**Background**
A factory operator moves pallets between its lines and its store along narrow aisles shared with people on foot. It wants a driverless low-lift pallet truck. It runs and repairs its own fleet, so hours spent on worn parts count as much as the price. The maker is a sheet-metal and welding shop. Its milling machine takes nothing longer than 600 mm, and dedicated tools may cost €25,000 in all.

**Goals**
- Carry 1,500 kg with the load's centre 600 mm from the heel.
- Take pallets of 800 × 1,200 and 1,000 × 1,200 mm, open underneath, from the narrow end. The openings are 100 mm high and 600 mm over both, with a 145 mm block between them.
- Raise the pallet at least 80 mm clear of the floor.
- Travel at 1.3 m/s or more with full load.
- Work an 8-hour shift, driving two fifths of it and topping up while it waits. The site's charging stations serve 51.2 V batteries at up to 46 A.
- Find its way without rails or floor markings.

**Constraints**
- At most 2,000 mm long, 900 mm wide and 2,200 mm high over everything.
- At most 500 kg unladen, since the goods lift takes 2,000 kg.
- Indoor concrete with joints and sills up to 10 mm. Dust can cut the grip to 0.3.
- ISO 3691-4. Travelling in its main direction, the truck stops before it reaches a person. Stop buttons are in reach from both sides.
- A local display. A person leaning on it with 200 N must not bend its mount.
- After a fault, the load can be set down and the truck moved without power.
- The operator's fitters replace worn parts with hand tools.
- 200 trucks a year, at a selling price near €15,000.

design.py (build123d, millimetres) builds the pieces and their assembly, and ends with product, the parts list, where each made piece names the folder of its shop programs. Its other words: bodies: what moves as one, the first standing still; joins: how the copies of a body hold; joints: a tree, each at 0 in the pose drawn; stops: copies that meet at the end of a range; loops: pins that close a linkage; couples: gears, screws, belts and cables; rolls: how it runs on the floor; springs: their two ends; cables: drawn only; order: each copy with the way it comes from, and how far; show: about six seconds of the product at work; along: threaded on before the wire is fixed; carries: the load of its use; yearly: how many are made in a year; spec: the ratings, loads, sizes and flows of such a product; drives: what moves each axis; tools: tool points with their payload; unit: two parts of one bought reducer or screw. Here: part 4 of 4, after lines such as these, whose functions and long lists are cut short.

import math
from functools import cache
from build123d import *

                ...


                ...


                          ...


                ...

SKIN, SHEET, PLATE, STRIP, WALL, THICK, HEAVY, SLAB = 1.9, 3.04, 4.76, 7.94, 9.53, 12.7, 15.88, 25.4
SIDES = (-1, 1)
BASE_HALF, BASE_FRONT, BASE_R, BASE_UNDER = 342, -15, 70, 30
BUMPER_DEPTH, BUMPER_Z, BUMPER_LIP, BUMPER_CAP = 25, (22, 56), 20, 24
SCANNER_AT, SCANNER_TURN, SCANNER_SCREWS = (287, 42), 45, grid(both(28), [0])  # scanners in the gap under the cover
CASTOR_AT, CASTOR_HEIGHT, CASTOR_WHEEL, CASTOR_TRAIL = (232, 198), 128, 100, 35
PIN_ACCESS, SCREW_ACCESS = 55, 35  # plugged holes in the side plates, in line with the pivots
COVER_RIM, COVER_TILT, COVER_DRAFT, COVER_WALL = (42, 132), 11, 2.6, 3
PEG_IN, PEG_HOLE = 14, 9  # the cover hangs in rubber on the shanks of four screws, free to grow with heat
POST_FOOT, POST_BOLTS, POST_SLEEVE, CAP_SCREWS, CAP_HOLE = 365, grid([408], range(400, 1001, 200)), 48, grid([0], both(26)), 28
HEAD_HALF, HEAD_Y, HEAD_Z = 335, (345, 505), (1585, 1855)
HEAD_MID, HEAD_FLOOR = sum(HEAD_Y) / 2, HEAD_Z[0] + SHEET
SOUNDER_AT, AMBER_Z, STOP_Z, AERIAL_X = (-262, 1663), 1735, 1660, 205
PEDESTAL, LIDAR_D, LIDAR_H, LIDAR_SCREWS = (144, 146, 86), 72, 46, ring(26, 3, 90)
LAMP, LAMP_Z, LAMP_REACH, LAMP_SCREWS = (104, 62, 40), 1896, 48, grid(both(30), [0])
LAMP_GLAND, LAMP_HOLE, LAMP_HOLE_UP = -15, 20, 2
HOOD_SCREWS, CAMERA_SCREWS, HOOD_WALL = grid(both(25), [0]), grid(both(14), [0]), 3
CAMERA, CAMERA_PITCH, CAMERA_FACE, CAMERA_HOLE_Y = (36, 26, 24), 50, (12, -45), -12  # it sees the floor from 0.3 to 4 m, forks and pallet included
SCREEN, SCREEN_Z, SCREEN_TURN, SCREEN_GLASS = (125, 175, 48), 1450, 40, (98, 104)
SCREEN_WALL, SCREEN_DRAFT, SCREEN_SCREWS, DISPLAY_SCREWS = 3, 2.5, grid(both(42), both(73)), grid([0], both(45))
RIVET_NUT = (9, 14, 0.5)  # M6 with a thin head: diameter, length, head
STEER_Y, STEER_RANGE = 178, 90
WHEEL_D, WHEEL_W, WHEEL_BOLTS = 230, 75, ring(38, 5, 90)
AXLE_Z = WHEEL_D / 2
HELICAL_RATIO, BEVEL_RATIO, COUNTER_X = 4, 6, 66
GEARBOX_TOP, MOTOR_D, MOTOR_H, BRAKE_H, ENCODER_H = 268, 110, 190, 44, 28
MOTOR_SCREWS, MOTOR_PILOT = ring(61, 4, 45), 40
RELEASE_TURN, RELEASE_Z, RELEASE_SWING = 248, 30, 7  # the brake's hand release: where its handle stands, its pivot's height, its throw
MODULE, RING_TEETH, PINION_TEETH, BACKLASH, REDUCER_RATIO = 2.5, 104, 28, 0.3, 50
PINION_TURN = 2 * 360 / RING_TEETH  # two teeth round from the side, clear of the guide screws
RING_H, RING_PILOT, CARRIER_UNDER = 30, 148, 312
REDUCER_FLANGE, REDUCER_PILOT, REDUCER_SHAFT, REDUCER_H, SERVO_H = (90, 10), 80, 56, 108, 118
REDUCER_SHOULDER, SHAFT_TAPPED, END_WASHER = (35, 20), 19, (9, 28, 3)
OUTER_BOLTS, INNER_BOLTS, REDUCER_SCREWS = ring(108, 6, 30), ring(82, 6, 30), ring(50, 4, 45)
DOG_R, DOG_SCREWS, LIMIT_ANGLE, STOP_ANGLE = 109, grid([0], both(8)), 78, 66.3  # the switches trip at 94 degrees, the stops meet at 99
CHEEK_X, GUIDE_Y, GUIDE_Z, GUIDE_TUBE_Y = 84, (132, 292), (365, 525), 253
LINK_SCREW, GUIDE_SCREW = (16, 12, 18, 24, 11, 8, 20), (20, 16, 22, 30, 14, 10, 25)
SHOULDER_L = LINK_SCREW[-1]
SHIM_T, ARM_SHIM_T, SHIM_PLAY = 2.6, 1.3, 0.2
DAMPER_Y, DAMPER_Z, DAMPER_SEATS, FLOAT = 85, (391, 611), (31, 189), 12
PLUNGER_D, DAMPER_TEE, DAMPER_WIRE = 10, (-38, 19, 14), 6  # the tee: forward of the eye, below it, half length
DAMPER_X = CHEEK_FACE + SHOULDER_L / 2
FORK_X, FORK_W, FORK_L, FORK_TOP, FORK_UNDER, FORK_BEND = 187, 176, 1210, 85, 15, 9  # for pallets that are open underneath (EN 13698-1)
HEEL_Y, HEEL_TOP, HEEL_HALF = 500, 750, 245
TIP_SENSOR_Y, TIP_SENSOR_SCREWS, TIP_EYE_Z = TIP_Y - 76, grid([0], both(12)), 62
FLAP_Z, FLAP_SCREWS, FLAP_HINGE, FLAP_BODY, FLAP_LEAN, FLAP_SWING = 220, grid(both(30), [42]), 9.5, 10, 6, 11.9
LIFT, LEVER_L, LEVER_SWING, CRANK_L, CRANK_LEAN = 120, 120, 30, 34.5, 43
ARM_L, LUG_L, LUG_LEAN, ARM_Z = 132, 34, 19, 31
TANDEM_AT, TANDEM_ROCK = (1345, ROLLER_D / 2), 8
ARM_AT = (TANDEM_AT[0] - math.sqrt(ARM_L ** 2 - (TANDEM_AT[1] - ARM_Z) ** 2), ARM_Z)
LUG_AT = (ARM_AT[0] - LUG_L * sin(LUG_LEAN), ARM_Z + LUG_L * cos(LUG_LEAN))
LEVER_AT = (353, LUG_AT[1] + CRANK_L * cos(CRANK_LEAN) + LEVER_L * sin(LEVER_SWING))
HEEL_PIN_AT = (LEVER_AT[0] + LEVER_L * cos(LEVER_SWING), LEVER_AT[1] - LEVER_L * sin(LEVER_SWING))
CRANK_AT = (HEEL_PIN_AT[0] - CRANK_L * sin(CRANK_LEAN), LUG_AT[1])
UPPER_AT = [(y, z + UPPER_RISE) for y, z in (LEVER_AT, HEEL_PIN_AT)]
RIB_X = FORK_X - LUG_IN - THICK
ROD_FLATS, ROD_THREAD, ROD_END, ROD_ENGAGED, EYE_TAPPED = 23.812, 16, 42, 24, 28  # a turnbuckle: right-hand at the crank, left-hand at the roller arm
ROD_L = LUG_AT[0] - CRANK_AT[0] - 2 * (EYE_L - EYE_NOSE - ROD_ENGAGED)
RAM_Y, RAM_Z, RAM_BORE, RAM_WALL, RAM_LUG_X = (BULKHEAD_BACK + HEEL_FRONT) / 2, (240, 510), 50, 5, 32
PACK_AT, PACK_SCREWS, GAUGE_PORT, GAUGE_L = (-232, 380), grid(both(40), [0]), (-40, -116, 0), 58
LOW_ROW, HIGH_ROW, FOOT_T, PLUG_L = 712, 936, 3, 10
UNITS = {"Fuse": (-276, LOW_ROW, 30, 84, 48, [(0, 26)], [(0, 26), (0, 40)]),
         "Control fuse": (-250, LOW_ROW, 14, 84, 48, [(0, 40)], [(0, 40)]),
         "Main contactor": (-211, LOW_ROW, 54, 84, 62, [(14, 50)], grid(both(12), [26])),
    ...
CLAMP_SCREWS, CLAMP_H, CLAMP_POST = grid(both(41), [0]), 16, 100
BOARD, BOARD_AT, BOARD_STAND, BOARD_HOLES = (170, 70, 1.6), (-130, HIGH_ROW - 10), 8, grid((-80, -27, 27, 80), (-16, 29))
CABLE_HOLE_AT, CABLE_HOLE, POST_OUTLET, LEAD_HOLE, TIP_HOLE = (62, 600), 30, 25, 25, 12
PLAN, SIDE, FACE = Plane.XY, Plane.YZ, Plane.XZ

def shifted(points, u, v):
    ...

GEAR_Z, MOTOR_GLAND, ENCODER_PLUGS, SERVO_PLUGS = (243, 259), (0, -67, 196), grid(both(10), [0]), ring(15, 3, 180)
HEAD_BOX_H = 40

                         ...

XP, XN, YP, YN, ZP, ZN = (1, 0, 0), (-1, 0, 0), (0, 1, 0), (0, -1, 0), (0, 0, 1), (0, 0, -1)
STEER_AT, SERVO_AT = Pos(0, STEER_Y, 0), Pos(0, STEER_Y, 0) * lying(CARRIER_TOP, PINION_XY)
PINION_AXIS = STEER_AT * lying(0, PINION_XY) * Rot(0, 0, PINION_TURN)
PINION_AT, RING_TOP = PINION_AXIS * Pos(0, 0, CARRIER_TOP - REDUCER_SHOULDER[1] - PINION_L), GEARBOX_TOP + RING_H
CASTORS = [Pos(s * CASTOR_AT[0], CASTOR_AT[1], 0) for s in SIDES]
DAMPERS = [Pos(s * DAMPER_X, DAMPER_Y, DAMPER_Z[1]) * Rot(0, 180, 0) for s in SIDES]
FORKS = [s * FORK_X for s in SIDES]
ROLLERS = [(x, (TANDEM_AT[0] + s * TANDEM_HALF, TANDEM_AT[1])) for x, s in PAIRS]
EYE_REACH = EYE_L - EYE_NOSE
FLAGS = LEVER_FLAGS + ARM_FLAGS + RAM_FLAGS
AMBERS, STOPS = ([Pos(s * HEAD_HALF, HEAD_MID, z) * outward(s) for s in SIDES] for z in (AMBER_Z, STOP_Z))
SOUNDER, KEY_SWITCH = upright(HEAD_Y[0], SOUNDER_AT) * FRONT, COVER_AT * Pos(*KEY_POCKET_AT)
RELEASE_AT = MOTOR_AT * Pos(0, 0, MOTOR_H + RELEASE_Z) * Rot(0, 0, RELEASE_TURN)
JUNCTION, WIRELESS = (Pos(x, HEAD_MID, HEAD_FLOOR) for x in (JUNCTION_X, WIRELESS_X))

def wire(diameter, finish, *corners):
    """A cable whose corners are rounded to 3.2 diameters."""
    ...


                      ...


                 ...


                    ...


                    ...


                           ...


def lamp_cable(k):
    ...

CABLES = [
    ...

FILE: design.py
    # in the head
    *(wire(4, colour, tail(at), at_z(junction_plug(k), spot(at, 0, 0, 0)[2]), junction_plug(k))
      for colour, at, k in (("grey", AMBERS[0], 0), ("yellow", STOPS[0], 1), ("grey", AMBERS[1], 5), ("yellow", STOPS[1], 6))),
    wire(4, "grey", tail(SOUNDER), at_y(tail(SOUNDER), 470), at_z(junction_plug(2), SOUNDER_AT[1]), junction_plug(2)),
    *(lamp_cable(k) for k in (0, 1)),
    *(wire(3, "black", *bridge((s * AERIAL_X, HEAD_MID, HEAD_Z[1] - 12), spot(WIRELESS, s * 25, 0, HEAD_BOX_H + PLUG_L), 1812)) for s in SIDES),
]


# ---------------------------------------------------------------- product
def n(name, *numbers): return [f"{name}-{k}" for k in numbers or (1,)]
def upto(name, last, first=1): return n(name, *range(first, last + 1))
def each(*names): return [f"{name}-1" for name in names]
def pair(name, k, size=2): return upto(name, size * (k + 1), size * k + 1)
def put(names, way, travel): return {"put": names, "from": list(way), "travel": travel}
def steered(names, *moves): return {"put": names, "path": [list(move) for move in moves]}
def group(name, *steps): return {"group": name, "steps": list(steps)}
def first(names): return {"put": names}
def sideways(name, travel, size=1, start=0, sign=1): return [put(pair(name, start + k, size), (sign * s, 0, 0), travel) for k, s in enumerate(SIDES)]
def joins(how, host, *guests): return [[guest, host, how] for guest in guests]
def hinge(name, parent, child, at, axis=(1, 0, 0), **more): return {"name": name, "type": "hinge", "on": parent, "moves": child, "at": list(at), "axis": list(axis), **more}
def loop(a, b, at): return {"between": [a, b], "at": list(at), "axis": [1, 0, 0]}
def made(material, finish, *names): return {name: {"folder": name.lower().replace(" ", "_").replace("-", "_"), "material": material, "finish": finish} for name in names}
def standard(kind, *names, **more): return {name: {"bought": kind, **more} for name in names}
def bought(kind, finish, grams, material="steel", **more): return {"bought": kind, "finish": finish, "material": material, "grams": grams, **more}


def lifted(turn):
    """The cylinder's stroke and the roller arms' swing when the lever has risen by this angle."""
    def swung(point): return Vector(*LEVER_AT) + (Vector(*point) - Vector(*LEVER_AT)).rotate(Axis.Z, turn)
    shift, rod, ram = swung(HEEL_PIN_AT) - Vector(*HEEL_PIN_AT), LUG_AT[0] - CRANK_AT[0], RAM_Z[1] - RAM_Z[0]
    reach = swung(CRANK_AT) - Vector(*ARM_AT) - shift
    lug = math.degrees(math.atan2(reach.Y, reach.X) - math.acos((LUG_L ** 2 + reach.length ** 2 - rod ** 2) / (2 * LUG_L * reach.length))) % 360
    return round(math.hypot(shift.X, ram + shift.Y) - ram, 1) + 0.0, round(90 + LUG_LEAN - lug, 1) + 0.0


def thread(size, span, points=((0, 0),), plane=PLAN, male=False, pitch=None):
    pitch = pitch or {3: 0.5, 4: 0.7, 5: 0.8, 6: 1, 8: 1.25, 10: 1.5, 12: 1.75, 16: 2, 22: 1.5}[size]
    return [{"male": male, "d": size, "pitch": pitch, "from": list(plane.from_local_coords((*p, span[0]))), "to": list(plane.from_local_coords((*p, span[1])))} for p in points]


HANDS = ("left", "right")
RED, BLACK, GREY = "#b3172b paint", "#17181a paint", "#5b6066 paint"
S235, S355 = "mild steel S235", "structural steel S355"
GEARBOX = "upright helical-bevel wheel gearbox 24:1, 350 N m, tapered roller bearings, oil bath"
TRACTION_MOTOR = "servo motor 48 V 1500 W 3000 rpm 4.8 N m, with spring-applied brake 24 V 10 N m, its latching and monitored hand release, and safety encoder with two outputs"
STEERING_MOTOR = "servo motor 48 V 400 W 3000 rpm 1.27 N m with absolute safety encoder and planetary reducer size 90, 50:1, 110 N m, output bearings for 3250 N"
SLEWING = "sealed four-point slewing bearing, bore 140, external gear module 2.5, 104 teeth"
DAMPER = f"spring damper with hydraulic plunger {PLUNGER_D}, 160 bar, 220 between eyes, stroke 24, coil spring 15 N/mm, free length 198, threaded seat"
CASTOR = "swivel plate castor 100 x 40, polyurethane, 400 kg"
CYLINDER = "single-acting hydraulic cylinder, bore 50, rod 32, stroke 120, 160 bar, port in the cap with hose-burst valve"
DRIVE_WHEEL, LOAD_ROLLER = "drive wheel 230 x 75, polyurethane on cast iron", "load roller 80 x 70, polyurethane on steel"
SPOT_LAMP, FLAP = "blue LED spot lamp 24 V 10 W", "pallet flap switch 24 V"
FITTING_THREAD = thread(22, (0, -16), male=True)
SCANNER = "safety laser scanner 80 x 80 x 86, 24 V 4 W, 270 degrees, switchable protective fields to 5 m, response 60 ms"

PIECES = {
    **made(S355, BLACK, "Base plate", "Bulkhead", "Castor shelf", "Suspension bracket", "Frame rib", "Frame lug", "Cylinder lug", "Lifting lug", "Skirt block", "Post cap",
           "Heel plate", "Fork", "Fork nose", "Fork stiffener", "Pivot doubler", "Heel pad", "Heel rib", "Heel lug", "Heel box", "Bell crank", "Cross tube", "Upper link", "Roller arm cheek", "Roller arm bridge"),
    **made(S355, GREY, "Carrier plate", "Carrier cheek", "Steering stop", "Guide arm", "Guide tube"),
    **made(S355, "zinc steel", "Steering dog", "Tandem plate", "Pack plate"),
    **made(S355, "steel", "Pin flag"),
    **made(S235, "zinc steel", "Cable arm"),
    **made(S235, BLACK, "Left side plate", "Right side plate", "Battery tray", "Fork conduit", "Heel elbow", "Skirt", "Lid", "Left post", "Right post", "Lamp bracket", "Screen bracket"),
    **made("steel DC01", RED, "Head band", "Head face", "Head floor", "Head back", "Pedestal"),
    **made(S235, RED, "Head frame", "Pedestal end"),
    **made("ABS", RED, "Cover"),
    **made("ABS", "#b3172b plastic", "Screen housing"),
    **made("PA12", RED, "Camera hood"),
    **made("PA12", "black plastic", "Charging block"),
    **made("brass C360", "nickel", "Charging contact"),
    **made("aluminium 5052-H32", "aluminium", "Electrical panel"),
    **made("FR4", "green", "IO board"),
    **made("alloy steel 42CrMo4", "steel", "Steering pinion", "Arm pin", "Lever pin", "Cylinder pin", "Tandem pin", "Roller axle", "Rod pin"),
    "Push rod": {"folder": "push_rod", "material": "steel C45", "finish": "zinc steel", "threads": thread(ROD_THREAD, (0, ROD_END - 4), male=True) + thread(ROD_THREAD, (ROD_L, ROD_L - ROD_END + 4), male=True)},
    **{name: {**piece, "threads": thread(ROD_THREAD, (-EYE_REACH, EYE_TAPPED - EYE_REACH), plane=FACE)} for name, piece in made("steel C45", "zinc steel", "Rod eye", "Left-hand rod eye").items()},
    **standard("ISO7380 M8x12, thread lock", "Skirt screw", finish="zinc steel"),
    **standard("ISO7380 M6x20, thread lock", "Bumper screw"),
    **standard("ISO7380 M5x16, nylon patch", "Cover screw", finish="blackened steel"),
    **standard("ISO7380 M6x12, thread lock", "Lamp screw", finish="blackened steel"),
    **standard("ISO7380 M6x16, thread lock", "Screen bracket screw", finish="blackened steel"),
    **standard("ISO7380 M5x20, nylon patch", "Scanner screw", "Pallet switch screw"),
    **standard("ISO7380 M5x10, nylon patch", "Isolator screw", finish="blackened steel"),
    **standard("ISO7380 M4x8, nylon patch", "Lid screw", "Head back screw", "Lamp bracket screw"),
    **standard("ISO7380 M4x10, nylon patch", "Socket screw", "Screen screw"),
    **standard("ISO7380 M10x70", "Post bolt", finish="blackened steel"),
    **standard("ISO4762 M10x30, thread lock", "Wheel bolt"),
    **standard("ISO4762 M10x25, thread lock", "Power pack bolt"),
    **standard("ISO4762 M8x35, thread lock", "Outer ring bolt", "Inner ring bolt", "Pinion end screw"),
    **standard("ISO4762 M8x20, thread lock", "Pack plate screw"),
    **standard("ISO4762 M8x16, thread lock", "Castor screw", "Battery bolt"),
    **standard("ISO4762 M8x12, thread lock", "Head bolt"),
    **standard("ISO4762 M6x25, thread lock", "Panel screw", "Reducer screw"),
    **standard("ISO4762 M6x16, thread lock", "Motor screw"),
    **standard("ISO4762 M5x10, nylon patch", "Lidar screw", "Cable arm screw"),
    **standard("ISO4762 M4x25, nylon patch", "Cable clamp screw"),
    **standard("ISO4762 M4x16, nylon patch", "Charging block screw", finish="blackened steel"),
    **standard("ISO4762 M4x8, nylon patch", "Camera screw", "Unit screw"),
    **standard("ISO4762 M3x6, nylon patch", "Head unit screw"),
    **standard("ISO4762 M3x8, nylon patch", "Camera face screw", finish="blackened steel"),
    **standard("ISO4762 M3x16, nylon patch", "Board screw"),
    **standard("ISO10642 M6x12, thread lock", "Tray screw"),
    **standard("ISO10642 M5x20, thread lock", "Dog screw"),
    **standard("ISO10642 M4x12, nylon patch", "Tip sensor screw", finish="blackened steel"),
    **standard("ISO10642 M6x16, thread lock", "Flag screw"),
    **standard("ISO7040 M10", "Post nut"),
    **standard("ISO4032 M8", "Contact nut"),
    **standard("ISO7089 M8", "Contact washer"),
    **standard("ISO4035 M16", "Rod lock nut"),
    **standard("INSERT M4x6", "Insert"),
    **standard("BEARING 6204", "Roller bearing outer ring", "Roller bearing inner ring"),
    **dict.fromkeys(("Damper screw", "Link screw"), bought("shoulder screw ISO 7379 16 x 20 M12, thread lock", "blackened steel", 84, threads=thread(LINK_SCREW[1], (0, -LINK_SCREW[2]), male=True))),
    **dict.fromkeys(("Crank bush", "Arm bush"), bought("wrapped steel bush with PTFE lining 22 x 25 x 25, 60 MPa oscillating", "steel", 21)),
    **dict.fromkeys(("Steering limit switch", "Lift switch"), bought("inductive proximity switch M12 24 V, range 4", "nickel", 25, "brass", threads=thread(12, (0, 36), male=True, pitch=1))),
    "Guide screw": bought("shoulder screw ISO 7379 20 x 25 M16, thread lock", "blackened steel", 170, threads=thread(GUIDE_SCREW[1], (0, -GUIDE_SCREW[2]), male=True)),
    "Guide bush": bought("flanged wrapped steel bush with PTFE lining 20 x 23 x 16.5", "steel", 16),
    "Link bush": bought("flanged sintered bronze bush 16 x 22 x 16", "bronze", 25, "bronze"),
    "Tandem bush": bought("filament-wound PTFE bush 20 x 24 x 25, 140 MPa oscillating", "black plastic", 6.5, "PA6-GF30"),
    "Rod bush": bought("filament-wound PTFE bush 16 x 20 x 20, 140 MPa oscillating", "black plastic", 4, "PA6-GF30"),
    "Left-hand lock nut": bought("thin nut DIN 439 M16, left-hand thread", "zinc steel", 20, threads=thread(ROD_THREAD, (0, 8))),
    "Pinion washer": bought("washer ISO 7094 9 x 28 x 3", "zinc steel", 13),
    "Large blanking plug": bought(f"blanking plug for a hole of {PIN_ACCESS}", "black rubber", 8, "rubber EPDM"),
    "Small blanking plug": bought(f"blanking plug for a hole of {SCREW_ACCESS}", "black rubber", 4, "rubber EPDM"),
    "Cable clamp": bought("split cable clamp with inserts for four cables", "black plastic", 60, "PA6"),
    "Clamp post": bought("hexagon spacer 13 x 100, stud M6, socket M4, thread lock", "aluminium", 40, "aluminium", threads=thread(6, (0, -10), male=True) + thread(4, (CLAMP_POST, CLAMP_POST - 12))),
    **{f"{name} shim": bought(f"shim washers DIN 988 {size}, a pack of {pack} picked to fit", "steel", grams) for name, size, pack, grams in (
        ("Guide", "20 x 28", SHIM_T, 6), ("Pivot", "22 x 32", SHIM_T, 8.5), ("Tandem", "20 x 28", ARM_SHIM_T, 3), ("Rod", "16 x 22", ARM_SHIM_T, 1.8))},
    "Tandem spring pin": bought("spring pin ISO 8752 4 x 35", "blackened steel", 2.2, "spring steel"),
    "Rod spring pin": bought("spring pin ISO 8752 4 x 20", "blackened steel", 1.3, "spring steel"),
    "Roller shim": bought("shim washer DIN 988 20 x 28 x 1", "steel", 2.4),
    "Pinion key": bought("parallel key DIN 6885 6 x 6 x 28", "steel", 8),
    **{f"{name} grommet": bought(f"cable grommet for a hole of {hole}", "black rubber", grams, "rubber EPDM") for name, hole, grams in (
        ("Bulkhead", CABLE_HOLE, 4), ("Post", POST_OUTLET, 2), ("Head", CAP_HOLE, 4), ("Lamp", LAMP_HOLE, 2), ("Screen", LEAD_HOLE, 2), ("Camera", LEAD_HOLE, 2))},
    "Heel grommet": bought("push-on end grommet for a tube of 8", "black rubber", 0.4, "rubber EPDM"),
    "Cover grommet": bought(f"rubber grommet for a hole of {PEG_HOLE}", "black rubber", 0.6, "rubber EPDM"),
    "Cable clip": bought("self-adhesive cable clip 16 on a stand-off", "black plastic", 2, "PA6"),
    "Rivet nut": bought("knurled rivet nut M6 with thin head", "zinc steel", 3.5, threads=thread(6, (-5, -RIVET_NUT[1]))),
    "Post sleeve": bought("spacer 10.5 x 16 x 48", "zinc steel", 43),
    "Contact sleeve": bought("spacer 8.4 x 12 x 22", "brass", 11, "brass"),
    "Panel spacer": bought("spacer 6.4 x 12 x 12", "zinc steel", 7.5),
    "Board spacer": bought("spacer 3.2 x 6 x 8", "brass", 1.4, "brass"),
    "Ring nut": bought("ring nut M22 x 1.5", "nickel", 9, "brass", threads=thread(22, (0, 5))),
    "Switch nut": bought("thin lock nut M12 x 1", "nickel", 4.5, "brass", threads=thread(12, (0, 4), pitch=1)),
    "Aerial nut": bought("thin nut M10 x 0.75", "nickel", 2, "brass", threads=thread(10, (0, 3), pitch=0.75)),
    "Lid knob": bought("star knob 30 with stud M6 x 12", "black plastic", 14, "PA6", threads=thread(6, (0, -12), male=True)),
    "Bumper": bought("contact safety edge 34 x 25 on a rail, 24 V", "black rubber", 1900, "rubber EPDM"),
    "Safety scanner": bought(SCANNER, "black plastic", 600, "PC", threads=thread(5, (0, 10), SCANNER_SCREWS)),
    "Castor plate": bought(CASTOR, "zinc steel", 600),
    "Castor fork": bought(CASTOR, "zinc steel", 500),
    "Castor wheel": bought(CASTOR, "#7a3a22 plastic", 800, "TPU"),
    "Load roller": bought(LOAD_ROLLER, "#7a3a22 plastic", 205, "TPU"),
    "Load roller core": bought(LOAD_ROLLER, "steel", 605),
    "Drive wheel rim": bought(DRIVE_WHEEL, GREY, 5200, "cast iron"),
    "Drive wheel tyre": bought(DRIVE_WHEEL, "#7a3a22 plastic", 1300, "TPU"),
    "Gearbox housing": bought(GEARBOX, GREY, 11500, "cast iron", threads=thread(8, (GEARBOX_TOP, GEARBOX_TOP - 20), OUTER_BOLTS) + thread(6, (GEARBOX_TOP, GEARBOX_TOP - 8), MOTOR_SCREWS)),
    "Gearbox input pinion": bought(GEARBOX, "steel", 60),
    "Gearbox countershaft": bought(GEARBOX, "steel", 1300),
    "Gearbox output shaft": bought(GEARBOX, "steel", 3200, threads=thread(10, (22, 42), WHEEL_BOLTS, SIDE)),
    "Traction motor stator": bought(TRACTION_MOTOR, "black paint", 5200, "aluminium"),
    "Traction motor rotor": bought(TRACTION_MOTOR, "steel", 2600),
    "Traction brake": bought(TRACTION_MOTOR, "zinc steel", 1800, threads=thread(6, (BRAKE_H, BRAKE_H - 12), CLAMP_SCREWS)),
    "Brake release lever": bought(TRACTION_MOTOR, "red paint", 110),
    "Traction encoder": bought(TRACTION_MOTOR, "black plastic", 150, "aluminium"),
    "Slewing gear ring": bought(SLEWING, "steel", 4700, threads=thread(5, (RING_H, RING_H - 12), shifted(DOG_SCREWS, -DOG_R, 0))),
    "Slewing inner ring": bought(SLEWING, "steel", 3900, threads=thread(8, (CARRIER_UNDER - GEARBOX_TOP, CARRIER_UNDER - GEARBOX_TOP - 22), INNER_BOLTS)),
    "Steering reducer": bought(STEERING_MOTOR, "aluminium", 1500, "aluminium"),
    "Steering reducer shaft": bought(STEERING_MOTOR, "steel", 1250, threads=thread(8, (-REDUCER_SHAFT, SHAFT_TAPPED - REDUCER_SHAFT))),
    "Steering motor stator": bought(STEERING_MOTOR, "black paint", 1000, "aluminium"),
    "Steering motor rotor": bought(STEERING_MOTOR, "steel", 400),
    "Damper body": bought(DAMPER, "black paint", 600),
    "Damper rod": bought(DAMPER, "chrome", 300),
    "Damper spring": bought(DAMPER, "yellow paint", 360, "spring steel"),
    "Lift cylinder barrel": bought(CYLINDER, "black paint", 3100),
    "Lift cylinder rod": bought(CYLINDER, "chrome", 2100),
    "Hydraulic power pack": bought("hydraulic power pack 48 V 800 W, 3.6 L/min, relief 95 bar, with check valve, lowering valve with hand override and pump contactor", GREY, 9000, "aluminium",
                                   threads=thread(10, (0, 18), PACK_SCREWS, FACE) + thread(12, (-GAUGE_PORT[1], -GAUGE_PORT[1] - 14), [GAUGE_PORT[::2]], FACE, pitch=1.5)),
    "Pressure sensor": bought("two-channel pressure sensor 160 bar, 24 V, M12 x 1.5 with O-ring", "steel", 90, "stainless steel 304", threads=thread(12, (0, -11), male=True, pitch=1.5)),
    "Battery": bought("lithium iron phosphate battery 51.2 V 40 Ah with management, protection, thermistor and fused charge port", "#2b4a78 paint", 24000),
    "Fuse": bought("fuse 80 V 100 A in its holder", "black plastic", 120, "PA6"),
    "Control fuse": bought("fuse 80 V 10 A in its holder", "black plastic", 50, "PA6"),
    "Isolator": bought("battery isolator switch 80 V 125 A", "red plastic", 260, "PA6"),
    "Main contactor": bought("safety contactor 80 V 125 A, coil 24 V", "black plastic", 480, "PA6"),
    "Charge contactor": bought("contactor 80 V 80 A with mirror contact, coil 24 V", "black plastic", 430, "PA6"),
    "Pilot switch": bought("coded magnetic switch 8 x 36, two channels, 24 V", "black plastic", 8, "PA6"),
    "Distribution block": bought("two-pole distribution block 160 A with branch fuses", "grey plastic", 350, "PA6"),
    "Traction drive": bought("servo drive 48 V 50 A, 120 A peak, CAN, safe torque off", "black paint", 1300, "aluminium"),
    "Steering drive": bought("servo drive 48 V 15 A, 40 A peak, CAN, safe torque off", "black paint", 650, "aluminium"),
    "Converter": bought("isolated DC converter 48 V to 24 V 240 W", "aluminium", 600, "aluminium"),
    "Safety controller": bought("two-channel safety controller with speed monitor and relay outputs 24 V 5 W", "yellow plastic", 450, "PC"),
    "Ethernet switch": bought("Ethernet switch, 5 ports with power, 24 V 4 W", "#2b4a78 paint", 350, "aluminium"),
    "Navigation computer": bought("fanless navigation computer with gyro 24 V 25 W", "aluminium", 1200, "aluminium"),
    "Junction box": bought("junction box, 7 ports M12, 24 V", "grey plastic", 260, "PA6"),
    "Wireless client": bought("wireless LAN client 24 V 4 W", "#2b4a78 paint", 280, "aluminium"),
    "Aerial": bought("whip aerial 2.4 and 5 GHz", "black plastic", 25, "ABS", threads=thread(10, (0, -12), male=True, pitch=0.75)),
    "Navigation lidar": bought("navigation lidar, 360 degrees, 24 V 6 W", "#d4203c plastic", 280, "PC", threads=thread(5, (0, 11), LIDAR_SCREWS)),
    "Load camera": bought("depth camera 24 V 3 W", "black plastic", 90, "aluminium", threads=thread(3, (0, -7), CAMERA_SCREWS)),
    "Touch screen": bought("touch screen 24 V 5 W", "white plastic", 380, "PC", threads=thread(4, (0, 9), DISPLAY_SCREWS)),
    "Spot lamp": bought(SPOT_LAMP, "black paint", 380, "aluminium", threads=[t for s in SIDES for t in thread(6, (s * LAMP[0] / 2, s * (LAMP[0] / 2 - 10)), plane=SIDE)]),
    "Spot lamp lens": bought(SPOT_LAMP, "#38b6ff plastic", 15, "PC"),
    "Amber lamp": bought("amber LED lamp 24 V 1 W", "#ffb060 plastic", 25, "PC", threads=FITTING_THREAD),
    "Emergency stop button": bought("emergency stop button, two channels, 24 V", "red plastic", 55, "PA6", threads=FITTING_THREAD),
    "Sounder": bought("sounder 24 V 1 W", "#40080c plastic", 25, "PA6", threads=FITTING_THREAD),
    "Key switch": bought("key switch 80 V 10 A", "#40080c plastic", 50, "PA6", threads=FITTING_THREAD),
    "Reset button": bought("reset push button 24 V", "black plastic", 40, "PA6", threads=FITTING_THREAD),
    "Charging socket": bought("touch-proof charging socket 80 V 50 A with two pilot contacts", "aluminium", 140, "aluminium"),
    "Fork tip sensor": bought("photoelectric sensor with test input 24 V", "black plastic", 35, "ABS", threads=thread(4, (0, -10), TIP_SENSOR_SCREWS)),
    "Pallet switch": bought(FLAP, "black paint", 220),
    "Pallet flap": bought(FLAP, "black paint", 360),
}

WHEEL = each("Drive wheel rim", "Drive wheel tyre")
GEARBOX_PARTS = each("Gearbox housing", "Gearbox input pinion", "Gearbox countershaft", "Gearbox output shaft")
MOTOR_PARTS = each("Traction motor stator", "Traction motor rotor", "Traction brake", "Brake release lever", "Traction encoder")
SERVO_PARTS = each("Steering reducer", "Steering reducer shaft", "Steering motor stator", "Steering motor rotor")
FLAGGED = upto("Lever pin", 4) + upto("Arm pin", 2) + upto("Cylinder pin", 2)

BODIES = {
    "frame": n("Base plate"),
    **{name: pair("Guide arm", k) + n("Guide tube", k + 1) + pair("Guide bush", k, 4) for k, name in enumerate(("lower guide", "upper guide"))},
    "carrier": each("Carrier plate", "Slewing inner ring", "Steering reducer", "Steering motor stator") + upto("Carrier cheek", 2) + upto("Steering stop", 2) + upto("Inner ring bolt", 6)
    + upto("Steering limit switch", 2) + upto("Switch nut", 2) + upto("Reducer screw", 4) + upto("Guide screw", 4) + upto("Guide shim", 4) + upto("Damper screw", 2),
    "steering": each("Gearbox housing", "Slewing gear ring", "Steering dog", "Traction motor stator", "Traction brake", "Traction encoder", "Cable clamp") + upto("Motor screw", 4) + upto("Outer ring bolt", 6)
    + upto("Dog screw", 2) + upto("Clamp post", 2) + upto("Cable clamp screw", 2),
    "brake release": n("Brake release lever"),
    "steering pinion": each("Steering pinion", "Steering reducer shaft", "Pinion key", "Pinion washer", "Pinion end screw"),
    "steering rotor": n("Steering motor rotor"),
    "drive wheel": WHEEL + n("Gearbox output shaft") + upto("Wheel bolt", 5),
    "countershaft": n("Gearbox countershaft"),
    "traction rotor": each("Traction motor rotor", "Gearbox input pinion"),
    "lever": upto("Bell crank", 4) + n("Cross tube") + upto("Crank bush", 8) + upto("Rod bush", 4),
    "fork": each("Heel plate", "Pallet switch") + [c for name in ("Fork", "Fork nose", "Fork conduit", "Heel pad", "Heel rib", "Heel lug", "Heel box", "Heel elbow", "Fork tip sensor", "Pallet switch screw", "Arm pin") for c in upto(name, 2)]
    + [c for name in ("Fork stiffener", "Pivot doubler", "Heel grommet", "Tip sensor screw") for c in upto(name, 4)] + upto("Cable clip", 6) + upto("Pivot shim", 8, 3) + [c for name in ("Cylinder lug", "Lever pin", "Link screw") for c in n(name, 3, 4)]
    + n("Cylinder pin", 2) + [c for name in ("Pin flag", "Flag screw") for c in n(name, 3, 4, 5, 6, 8)],
    "flap": n("Pallet flap"),
    "cylinder": n("Lift cylinder barrel"),
    "piston": n("Lift cylinder rod"),
}
JOINTS = [
    hinge("lower guide", "frame", "lower guide", (0, GUIDE_Y[1], GUIDE_Z[0])),
    hinge("upper guide", "frame", "upper guide", (0, GUIDE_Y[1], GUIDE_Z[1])),
    hinge("carrier", "lower guide", "carrier", (0, GUIDE_Y[0], GUIDE_Z[0])),
    hinge("steering", "carrier", "steering", (0, STEER_Y, RING_TOP), ZP, range=list(both(STEER_RANGE))),
    hinge("steering pinion", "carrier", "steering pinion", spot(PINION_AXIS, 0, 0, RING_TOP), ZP),
    hinge("steering rotor", "carrier", "steering rotor", spot(SERVO_AT, 0, 0, REDUCER_H), ZP),
    hinge("traction", "steering", "drive wheel", (0, STEER_Y, AXLE_Z)),
    hinge("countershaft", "steering", "countershaft", (COUNTER_X, STEER_Y, GEAR_Z[0]), ZP),
    hinge("traction rotor", "steering", "traction rotor", (0, STEER_Y, GEARBOX_TOP), ZP),
    hinge("brake release", "steering", "brake release", spot(RELEASE_AT, 0, 0, 0), (*polar(1, RELEASE_TURN + 90), 0), range=[0, RELEASE_SWING], holds_by=each("Brake release lever", "Traction brake")),
    hinge("cylinder", "frame", "cylinder", (0, RAM_Y, RAM_Z[0])),
    {"name": "lift", "type": "slide", "on": "cylinder", "moves": "piston", "at": [0, RAM_Y, RAM_Z[1]], "axis": list(ZP), "range": [0, LIFT]},
    hinge("lever", "frame", "lever", (0, *LEVER_AT)),
    hinge("fork", "lever", "fork", (0, *HEEL_PIN_AT)),
    hinge("flap", "fork", "flap", (0, HEEL_Y + FLAP_HINGE, FLAP_Z), range=[-FLAP_SWING, 0], holds_by="load"),  # the pallet pushes it in, and the switch's own spring returns it
]
LOOPS = [loop("carrier", "upper guide", (0, GUIDE_Y[0], GUIDE_Z[1])), loop("fork", "piston", (0, RAM_Y, RAM_Z[1]))]
# The frames are MAG welded, the head TIG welded.
JOINS = [
    *joins("weld", "Base plate-1", *each("Bulkhead", "Left side plate", "Right side plate"), *upto("Skirt block", 3)),
    *joins("weld", "Bulkhead-1", *each("Left side plate", "Right side plate"), *(c for name in ("Castor shelf", "Suspension bracket", "Frame rib", "Frame lug", "Cylinder lug", "Lifting lug") for c in upto(name, 2))),
    *joins("weld", "Carrier plate-1", *upto("Carrier cheek", 2), *upto("Steering stop", 2)),
    *joins("weld", "Heel plate-1", *upto("Fork", 2), *upto("Heel pad", 2), *upto("Heel rib", 2), *upto("Heel lug", 2), *upto("Heel box", 2), *upto("Fork stiffener", 4), *n("Cylinder lug", 3, 4)),
    *joins("solder", "Heel plate-1", *upto("Heel elbow", 2)),  # silver brazed by torch, before the coat
    *joins("weld", "Cross tube-1", *upto("Bell crank", 4)),
    *([f"Pin flag-{k}", pin, "weld"] for k, pin in enumerate(FLAGGED, 1)),
    *joins("weld", "Head band-1", *each("Head face", "Head floor", "Head frame", "Pedestal")),
    *joins("weld", "Pedestal-1", *upto("Pedestal end", 2)),
    *joins("glue", "Traction motor rotor-1", "Gearbox input pinion-1"),  # retaining compound on a slip fit; the flat carries the torque
    *joins("press", "Camera hood-1", *upto("Insert", 2)),  # melted in with a hot tip
    *joins("press", "Screen housing-1", *upto("Insert", 6, 3)),  # melted in with a hot tip
    *joins("press", "Right post-1", *upto("Rivet nut", 2)),  # set with the rivet tool
    *joins("glue", "Charging block-1", "Pilot switch-1"),
    *joins("glue", "Heel plate-1", *upto("Cable clip", 6)),
    *joins("glue", "Left side plate-1", *upto("Cable clip", 9, 7)),
    *joins("glue", "Right side plate-1", *upto("Cable clip", 12, 10)),
    *joins("glue", "Bulkhead-1", *upto("Cable clip", 14, 13)),
]

for k, hand in enumerate(HANDS):
    x, one, side = FORKS[k], k + 1, SIDES[k]
    BODIES |= {
        f"{hand} damper": n("Damper body", one), f"{hand} damper rod": n("Damper rod", one),
        f"{hand} castor": n("Castor fork", one), f"{hand} castor wheel": n("Castor wheel", one),
        f"{hand} upper link": n("Upper link", one) + pair("Link bush", k),
        f"{hand} rod": [f"{name}-{one}" for name in ("Push rod", "Rod eye", "Left-hand rod eye", "Rod lock nut", "Left-hand lock nut")] + pair("Rod pin", k) + pair("Rod spring pin", k) + pair("Rod shim", k),
        f"{hand} roller arm": pair("Roller arm cheek", k) + n("Roller arm bridge", one) + pair("Arm bush", k) + pair("Tandem bush", k) + pair("Rod bush", k + 2),
        f"{hand} tandem": pair("Tandem plate", k) + n("Tandem pin", one) + pair("Roller axle", k) + pair("Tandem spring pin", k, 3) + pair("Roller bearing inner ring", k, 4) + pair("Roller shim", k, 4) + pair("Tandem shim", k),
        **{f"{hand} roller {j + 1}": n("Load roller", 2 * k + j + 1) + n("Load roller core", 2 * k + j + 1) + pair("Roller bearing outer ring", 2 * k + j) for j in (0, 1)}}
    JOINTS += [
        hinge(f"{hand} damper", "frame", f"{hand} damper", (side * DAMPER_X, DAMPER_Y, DAMPER_Z[1])),
        {"name": f"{hand} float", "type": "slide", "on": f"{hand} damper", "moves": f"{hand} damper rod", "at": [side * DAMPER_X, DAMPER_Y, DAMPER_Z[0]], "axis": list(ZP), "range": list(both(FLOAT))},
        hinge(f"{hand} castor", "frame", f"{hand} castor", spot(CASTORS[k], 0, 0, CASTOR_HEIGHT - 15), ZP),
        hinge(f"{hand} castor wheel", f"{hand} castor", f"{hand} castor wheel", spot(CASTORS[k], 0, CASTOR_TRAIL, CASTOR_WHEEL / 2)),
        hinge(f"{hand} upper link", "frame", f"{hand} upper link", (side * (RIB_X + THICK + SHOULDER_L / 2), *UPPER_AT[0])),
        hinge(f"{hand} rod", "lever", f"{hand} rod", (x, *CRANK_AT)),
        hinge(f"{hand} roller arm", "fork", f"{hand} roller arm", (x, *ARM_AT)),
        hinge(f"{hand} tandem", f"{hand} roller arm", f"{hand} tandem", (x, *TANDEM_AT), range=[-TANDEM_ROCK, lifted(2 * LEVER_SWING)[1] + TANDEM_ROCK], holds_by="load"),
        *(hinge(f"{hand} roller {j + 1}", f"{hand} tandem", f"{hand} roller {j + 1}", (x, *ROLLERS[2 * k + j][1])) for j in (0, 1))]
    LOOPS += [loop("carrier", f"{hand} damper rod", (side * DAMPER_X, DAMPER_Y, DAMPER_Z[0])),
              loop("fork", f"{hand} upper link", (side * (RIB_X + THICK + SHOULDER_L / 2), *UPPER_AT[1])),
              loop(f"{hand} roller arm", f"{hand} rod", (x, *LUG_AT))]
    JOINS += [
        [f"Castor shelf-{one}", f"{hand.title()} side plate-1", "weld"], [f"Post cap-{one}", f"{hand.title()} post-1", "weld"],
        *joins("weld", f"Guide tube-{one}", *pair("Guide arm", k)),
        *joins("weld", f"Fork-{one}", f"Fork nose-{one}", f"Fork conduit-{one}", *pair("Fork stiffener", k), *pair("Pivot doubler", k)),
        *joins("weld", f"Heel box-{one}", f"Heel rib-{one}", f"Heel lug-{one}"),
        *joins("press", f"Heel elbow-{one}", *n("Heel grommet", one, one + 2)),
        *joins("weld", f"Roller arm bridge-{one}", *pair("Roller arm cheek", k)),
        *joins("press", f"Upper link-{one}", *pair("Link bush", k)),
        [f"Rod spring pin-{2 * k + 1}", f"Rod eye-{one}", "press"], [f"Rod spring pin-{2 * one}", f"Left-hand rod eye-{one}", "press"],
        *joins("press", f"Tandem plate-{2 * one}", *pair("Tandem spring pin", k, 3))]
for k in range(4):
    JOINS += [*joins("press", f"Guide arm-{k + 1}", *pair("Guide bush", k)),
              [f"Pivot doubler-{k + 1}", f"Fork stiffener-{k + 1}", "weld"],  # a butt weld through the whole section, ground flush
              *joins("press", f"Bell crank-{k + 1}", *pair("Crank bush", k), f"Rod bush-{k + 1}"),
              *joins("press", f"Roller arm cheek-{k + 1}", f"Arm bush-{k + 1}", f"Tandem bush-{k + 1}", f"Rod bush-{k + 5}"),
              *joins("press", f"Load roller core-{k + 1}", *pair("Roller bearing outer ring", k))]


def roller_group(j):
    rings = [[f"Roller bearing {part} ring-{2 * j + 1 + i}" for part in ("outer", "inner")] for i in (0, 1)]
    return group(f"roller {j + 1}", first(n("Load roller core", j + 1) + n("Load roller", j + 1)), put(rings[0], XN, 20), put(rings[1], XP, 20), put(n("Roller axle", j + 1), XP, 100),
                 *sideways("Roller shim", 15, start=2 * j))


def leg_groups(k):
    """A roller arm with its tandem, and its push rod."""
    hand, one, way = HANDS[k], k + 1, (SIDES[k], 0, 0)
    return [
        roller_group(2 * k), roller_group(2 * k + 1),
        group(f"{hand} tandem", first(n("Tandem plate", 2 * one)), put([f"@roller {2 * k + 1}"], XN, 20), put([f"@roller {2 * k + 2}"], XN, 20),
              put(n("Tandem spring pin", 3 * k + 1, 3 * k + 2), ZP, 40), put(n("Tandem plate", 2 * one - 1), XN, 20)),
        group(f"{hand} rod", first(n("Push rod", one)), *(put(n(name, one), end, 45) for name, end in (("Rod lock nut", YN), ("Rod eye", YN), ("Left-hand lock nut", YP), ("Left-hand rod eye", YP)))),
        group(f"{hand} leg", first(n("Roller arm bridge", one)), *sideways("Roller arm cheek", 30, start=2 * k),
              *sideways("Arm bush", 30, start=2 * k), *sideways("Tandem bush", 30, start=2 * k), *sideways("Rod bush", 30, start=4 + 2 * k),
              put([f"@{hand} tandem"], ZN, 80), put(pair("Tandem shim", k), ZP, 50), put(n("Tandem pin", one), way, 150), put(n("Tandem spring pin", 3 * one), ZP, 40),
              put([f"@{hand} rod"], ZP, 50), put(pair("Rod shim", k), ZP, 40), put(n("Rod pin", 2 * one), way, 150), put(n("Rod spring pin", 2 * one), ZP, 30))]


def flagged_pin(k, travel):
    """Welds a main pin's flag on, pushes the pin home and screws the flag down."""
    way, name = tuple(Plane(FLAGS[k - 1]).z_dir), f"flagged pin {k}"
    return group(name, first([FLAGGED[k - 1]]), put(n("Pin flag", k), way, 15)), put([f"@{name}"], way, travel), put(n("Flag screw", k), way, 25)


KEY_WAY, CAMERA_WAY = (*polar(1, PINION_TURN), 0), (0, *polar(1, -CAMERA_PITCH))
HEAD_DOOR, SCREEN_OUT, SCREEN_BACK = (0, 160, 0), (*polar(1, SCREEN_TURN - 90), 0), (*polar(1, SCREEN_TURN + 90), 0)
# Each weldment is reamed in line and coated before anything is fitted to it. The frame's lugs are reamed before its side plates are welded on.
ORDER = [
    first(n("Base plate")), put(n("Bulkhead"), ZP, 50), put(upto("Skirt block", 3), ZP, 30),
    put(upto("Frame rib", 2) + upto("Frame lug", 2) + upto("Cylinder lug", 2) + upto("Lifting lug", 2), YP, 200),
    put(upto("Suspension bracket", 2) + upto("Castor shelf", 2), YN, 100), put(n("Left side plate"), XN, 50), put(n("Right side plate"), XP, 50),
    put(upto("Bulkhead grommet", 3), YN, 20),
    *(put([f"Castor {part}-{k}" for part in ("plate", "fork", "wheel")], ZN, 130) for k in (1, 2)), put(upto("Castor screw", 8), ZN, 120),
    # drive unit
    *(group(name, first(n("Guide tube", k + 1)), *sideways("Guide arm", 20, start=2 * k), *sideways("Guide bush", 20, 2, 2 * k, -1)) for k, name in enumerate(("lower guide", "upper guide"))),
    group("carrier", first(n("Carrier plate")), put(upto("Carrier cheek", 2), ZP, 30), put(upto("Steering stop", 2), ZN, 30)),
    group("steering gear", first(SERVO_PARTS), put(n("Pinion key"), KEY_WAY, 20), put(n("Steering pinion"), ZN, 50), put(n("Pinion washer"), ZN, 20), put(n("Pinion end screw"), ZN, 45)),
    group("drive unit", first(GEARBOX_PARTS), put(each("Slewing gear ring", "Slewing inner ring"), ZP, 30), put(upto("Outer ring bolt", 6), ZP, 45),
          put(n("Steering dog"), ZP, 30), put(upto("Dog screw", 2), ZP, 30), put(["@carrier"], ZP, 60), put(upto("Inner ring bolt", 6), ZP, 180),
          put(["@steering gear"], ZP, 180), put(upto("Reducer screw", 4), ZP, 250),
          put(MOTOR_PARTS, ZP, 260), put(upto("Motor screw", 4), ZP, 280), put(WHEEL, XN, 170), put(upto("Wheel bolt", 5), XN, 70),
          put(["@lower guide"], YP, 200), put(["@upper guide"], YP, 200), put(upto("Guide shim", 4), YP, 90), *sideways("Guide screw", 100, 2),
          put(upto("Steering limit switch", 2), ZP, 45), put(upto("Switch nut", 2), ZP, 30)),
    steered(["@drive unit"], (0, -35, 0), (0, 0, 45), (0, -400, 0)), steered(upto("Guide shim", 8, 5), (0, 0, 45), (0, -40, 0)), *sideways("Guide screw", 270, 2, 2),
    put(upto("Clamp post", 2), ZP, 30), put(n("Cable arm"), ZP, 20), put(upto("Cable arm screw", 2), ZP, 20), put(upto("Cable clamp", 2), ZP, 30), put(upto("Cable clamp screw", 4), ZP, 35),
    *(put([f"Damper {part}-{k + 1}" for part in ("body", "rod", "spring")], YN, 150) for k in (0, 1)), *sideways("Damper screw", 50), *sideways("Damper screw", 50, start=2),
    # hydraulics
    group("power pack", first(n("Hydraulic power pack")), put(n("Pressure sensor"), YN, 20), put(n("Pack plate"), YP, 20), put(upto("Power pack bolt", 2), YP, 30)),
    put(["@power pack"], YN, 350), put(upto("Pack plate screw", 4), YN, 320), put(upto("Lift switch", 2), XN, 50), put(n("Switch nut", 3, 4), XN, 35),
    # fork frame and linkage
    *leg_groups(0), *leg_groups(1),
    group("lever", first(n("Cross tube")), put(n("Bell crank", 2), XN, 160), put(n("Bell crank", 1), XN, 30), put(n("Bell crank", 3), XP, 160), put(n("Bell crank", 4), XP, 30),
          *(step for k in (0, 1) for step in (*sideways("Crank bush", 30, 2, 2 * k), *sideways("Rod bush", 30, start=2 * k)))),
    group("linkage", first(["@lever"]), *(step for k, hand in enumerate(HANDS) for step in (
        put([f"@{hand} leg"], YP, 80), put(n("Rod pin", 2 * k + 1), (SIDES[k], 0, 0), 150), put(n("Rod spring pin", 2 * k + 1), ZN, 30)))),
    *(group(f"{hand} fork", first(n("Fork", k + 1)), put(n("Fork conduit", k + 1), ZN, 80), put(pair("Fork stiffener", k), ZN, 80), put(pair("Pivot doubler", k), ZN, 80), put(n("Fork nose", k + 1), YP, 120)) for k, hand in enumerate(HANDS)),
    *(group(f"{hand} upper link", first(n("Upper link", k + 1)), put(pair("Link bush", k), (-SIDES[k], 0, 0), 20)) for k, hand in enumerate(HANDS)),
    group("fork frame", first(n("Heel plate")), put(["@left fork"], YP, 50), put(["@right fork"], YP, 50), put(upto("Heel pad", 2), YP, 30), put(upto("Heel box", 2), YN, 30),
          put(upto("Heel rib", 2) + upto("Heel lug", 2) + n("Cylinder lug", 3, 4), YN, 70),
          put(upto("Heel elbow", 2), YN, 50), steered(upto("Heel grommet", 2), (0, 10, 0), (0, 0, -40)), *sideways("Heel grommet", 15, start=2, sign=-1),
          put(upto("Cable clip", 6), YN, 20), put(upto("Fork tip sensor", 2), ZN, 80), put(upto("Tip sensor screw", 4), ZP, 20), put(each("Pallet switch", "Pallet flap"), YP, 40), put(upto("Pallet switch screw", 2), YP, 30),
          steered(["@linkage"], (0, 0, -10), (0, -22, 0), (0, 0, -190)), steered(n("Pivot shim", 3, 4), (0, -25, 0), (0, 0, -100)), put(upto("Pivot shim", 8, 5), ZN, 50),
          *(step for k in (3, 4, 5, 6) for step in flagged_pin(k, 180)),
          put(each("Lift cylinder barrel", "Lift cylinder rod"), YN, 100), *flagged_pin(8, 100),
          put(["@left upper link"], XN, 30), put(["@right upper link"], XP, 30), *sideways("Link screw", 50, start=2)),
    put(["@fork frame"], YP, 200), steered(upto("Pivot shim", 2), (0, 0, -80), (0, 50, 0), (0, 0, -90)), *flagged_pin(1, 240), *flagged_pin(2, 240), *flagged_pin(7, 390), *sideways("Link screw", 240),
    put(upto("Large blanking plug", 2) + upto("Small blanking plug", 3), XN, 15), put(n("Large blanking plug", 3) + upto("Small blanking plug", 6, 4), XP, 15),
    put(n("Battery tray"), ZP, 330), put(upto("Tray screw", 4), ZP, 330),
    # portal and head
    *(group(f"{hand} post", first(n(f"{hand.title()} post")), put(n("Post cap", k + 1), ZP, 20), put(n("Post grommet", k + 1), YN, 15),
            put(pair("Post sleeve", k, 4), (-SIDES[k], 0, 0), 55)) for k, hand in enumerate(HANDS)),
    put(["@left post"], ZP, 1050), put(["@right post"], ZP, 1050), *sideways("Post bolt", 80, 4), *sideways("Post nut", 20, 4, sign=-1), put(n("Reset button"), XP, 80), put(n("Screen grommet"), YN, 15),
    put(upto("Rivet nut", 2), XN, 20),
    group("hood", first(n("Camera hood")), put(upto("Insert", 2), ZP, 10), steered(n("Load camera"), [-3 * v for v in CAMERA_WAY], (0, 0, 60)), put(upto("Camera face screw", 2), CAMERA_WAY, 15)),
    group("head", first(n("Head band")), put(n("Head face"), YN, 30), put(n("Head floor"), ZN, 30), put(n("Head frame"), YP, 30), put(n("Pedestal"), ZP, 30),
          put(n("Pedestal end", 1), YN, 30), put(n("Pedestal end", 2), YP, 30), put(n("Navigation lidar"), ZP, 30), steered(upto("Lidar screw", 3), (0, 0, -140), HEAD_DOOR),
          *(step for k, s in enumerate(SIDES) for step in (put(n("Lamp bracket", k + 1), (0, s, 0), 30), put(pair("Lamp bracket screw", k) + n("Lamp grommet", k + 1), (0, s, 0), 70),
                                                           put(n("Spot lamp", k + 1) + pair("Spot lamp lens", k), (0, s, 0), 60), *sideways("Lamp screw", 20, start=2 * k, sign=-s))),
          steered(n("Camera grommet"), (0, 0, 45), HEAD_DOOR), put(["@hood"], ZN, 70), steered(upto("Camera screw", 2), (0, 0, 45), HEAD_DOOR),
          put(each("Junction box", "Wireless client"), ZP, 40), put(upto("Head unit screw", 4), ZP, 55), put(upto("Aerial", 2), ZP, 20), steered(upto("Aerial nut", 2), (0, 0, -50), HEAD_DOOR)),
    put(["@head"], ZP, 100), steered(upto("Head bolt", 4) + upto("Head grommet", 2), (0, 0, 55), HEAD_DOOR), *sideways("Amber lamp", 45), *sideways("Emergency stop button", 45), put(n("Sounder"), YN, 45),
    *sideways("Ring nut", 40, sign=-1), *sideways("Ring nut", 40, start=2, sign=-1), put(n("Ring nut", 5), YP, 40), put(n("Head back"), YP, 30), put(upto("Head back screw", 6), YP, 20),
    group("screen housing", first(n("Screen housing")), put(upto("Insert", 6, 3), SCREEN_BACK, 15)),
    group("screen", first(n("Screen bracket")), put(n("Screen grommet", 2), SCREEN_BACK, 15), put(n("Touch screen"), SCREEN_OUT, 30), put(["@screen housing"], SCREEN_OUT, 60),
          put(upto("Screen screw", 6), SCREEN_BACK, 15)),
    put(["@screen"], YN, 120), put(upto("Screen bracket screw", 2), XN, 20),
    # electrics and covers
    steered(upto("Cable clip", 9, 7), (5, 0, 0), (0, -250, 0)), steered(upto("Cable clip", 12, 10), (-5, 0, 0), (0, -250, 0)), put(n("Cable clip", 13), YN, 30),
    put(n("Cable clip", 14), YP, 200),
    group("charging block", first(n("Charging block")), put(n("Pilot switch"), XN, 30), put(upto("Charging contact", 2), XP, 45), *(put(upto(f"Contact {part}", 2), XN, 40) for part in ("sleeve", "washer", "nut"))),
    put(["@charging block", "Charging socket-1"], XP, 50), put(upto("Charging block screw", 2) + upto("Socket screw", 2), XP, 25), put(n("Isolator"), XN, 60), put(upto("Isolator screw", 2), XN, 20),
    group("panel", first(n("Electrical panel")), put(each(*UNITS) + upto("Board spacer", len(BOARD_HOLES)), YN, 40), put(n("IO board"), YN, 70), put(upto("Unit screw", 2 * len(UNITS)) + upto("Board screw", len(BOARD_HOLES)), YN, 90)),
    put(upto("Panel spacer", 6), YN, 30), steered(["@panel"], (0, -15, 0), (0, 0, 40), (0, -305, 0)), put(upto("Panel screw", 6), YN, 100),
    put(n("Skirt"), YN, 120), put(upto("Skirt screw", 3), YN, 30), put(upto("Safety scanner", 2), YN, 120), put(upto("Scanner screw", 4), ZN, 30),
    put(n("Bumper"), YN, 520), put(upto("Bumper screw", 7), ZN, 30),
    put(n("Battery"), ZP, 330), put(upto("Battery bolt", 2), YP, 160), put(n("Lid"), ZP, 315), put(n("Lid knob"), ZP, 20), put(upto("Lid screw", 2), YP, 20),
    group("cover", first(n("Cover")), *sideways("Cover grommet", 15, 2), put(n("Key switch"), (0, -cos(COVER_TILT), sin(COVER_TILT)), 45), put(n("Ring nut", 6), (0, cos(COVER_TILT), -sin(COVER_TILT)), 40)),
    put(["@cover"], YN, 260), *sideways("Cover screw", 25, 2),
]
STROKE = [{"move": {"lift": lift, **{f"{hand} tandem": arm for hand in HANDS}}, "seconds": 0.2, "steady": True} for lift, arm in map(lifted, range(0, 2 * LEVER_SWING + 1, 10))]

product = {
    "name": "Driverless low-lift pallet truck (AGV forklift robot)",
    "yearly": 200,
    "pieces": PIECES,
    "bodies": BODIES,
    "joins": JOINS,
    "joints": JOINTS,
    "loops": LOOPS,
    "stops": [{"joint": "lift", "at": end, "between": each("Lift cylinder rod", "Lift cylinder barrel")} for end in (0, LIFT)]
    + [{"joint": f"{hand} float", "at": end, "between": [f"Damper rod-{k + 1}", f"Damper body-{k + 1}"]} for k, hand in enumerate(HANDS) for end in both(FLOAT)],
    "couples": [
        {"follows": "steering pinion", "drive": "steering", "ratio": -RING_TEETH / PINION_TEETH, "between": each("Steering pinion", "Slewing gear ring")},
        {"follows": "steering rotor", "drive": "steering pinion", "ratio": REDUCER_RATIO, "between": each("Steering motor rotor", "Steering reducer shaft"), "unit": True},
        {"follows": "countershaft", "drive": "traction", "ratio": -BEVEL_RATIO, "between": each("Gearbox countershaft", "Gearbox output shaft"), "unit": True},
        {"follows": "traction rotor", "drive": "countershaft", "ratio": -HELICAL_RATIO, "between": each("Gearbox input pinion", "Gearbox countershaft"), "unit": True}],
    "springs": [{"copy": f"Damper spring-{k + 1}", "from": [f"{hand} damper", list(spot(DAMPERS[k], 0, 0, DAMPER_SEATS[0]))], "to": [f"{hand} damper rod", list(spot(DAMPERS[k], 0, 0, DAMPER_SEATS[1]))]}
                for k, hand in enumerate(HANDS)],
    # The drive wheel presses with 1.8 kN empty and 3.0 kN with the full load, when the castors keep 2.2 kN; ramps are held to 0.4 m/s2.
    # At a grip of 0.3, without rolling drag, the laden truck brakes from 1.5 m/s in 2.4 m; with 0.15 s of response and 0.1 m for the scanner it needs 2.7 m.
    # The protective field is 3.0 m at 1.5 m/s, 1.5 m at 1.0 and 0.6 m at 0.5, laden or not. The rated load lifts with 81 to 86 bar, and the relief opens at 95.
    # In a protective stop the drive brakes within the wheel's grip, and the brake closes at standstill. The upper lift switch stops the pump short of the cylinder's end.
    "drives": [
        {"joint": "traction", "by": each("Traction motor stator", "Traction motor rotor"), "rated": 109, "peak": 300, "speed": 750, "brake": True},
        {"joint": "steering", "by": each("Steering motor stator", "Steering motor rotor"), "rated": 200, "peak": 400, "speed": 90},
        {"joint": "lift", "by": each("Lift cylinder barrel", "Lift cylinder rod"), "rated": 18000, "peak": 18600, "speed": 30, "brake": True}],  # it pushes only; its "brake" is the check valve
    "tools": [{"on": "Fork-1", "at": [-FORK_X, HEEL_Y + 600, FORK_TOP], "payload_kg": 750}, {"on": "Fork-2", "at": [FORK_X, HEEL_Y + 600, FORK_TOP], "payload_kg": 750}],
    "rolls": {"along": list(YN), "driven_by": "traction",
              "wheels": [["traction", "Drive wheel tyre-1"], *([f"{hand} castor wheel", f"Castor wheel-{k + 1}"] for k, hand in enumerate(HANDS)),
                         *([f"{hand} roller {j + 1}", f"Load roller-{2 * k + j + 1}"] for k, hand in enumerate(HANDS) for j in (0, 1))]},
    "carries": [{"on": upto("Fork", 2), "newtons": 14700}],
    "cables": CABLES,
    "order": ORDER,
    "show": [
        {"move": {"traction": -300}, "seconds": 1.1},
        {"move": {"flap": -FLAP_LEAN}, "seconds": 0.2},
        *STROKE[1:],
        {"light": True, "seconds": 0.1},
        {"move": {"traction": 200}, "seconds": 1.3},
        {"move": {"steering": STEER_RANGE}, "seconds": 1},
        {"move": {"steering": 0}, "seconds": 1},
        *STROKE[-2::-1]],
    # The hours are those of a shift in which it drives two fifths of the time; it tops up at its side contacts while it waits.
    "spec": {"grams": 400000, "size": [1750, 2 * (BASE_HALF + BUMPER_DEPTH), 2000], "volts": 51.2, "run_hours": 8},
}
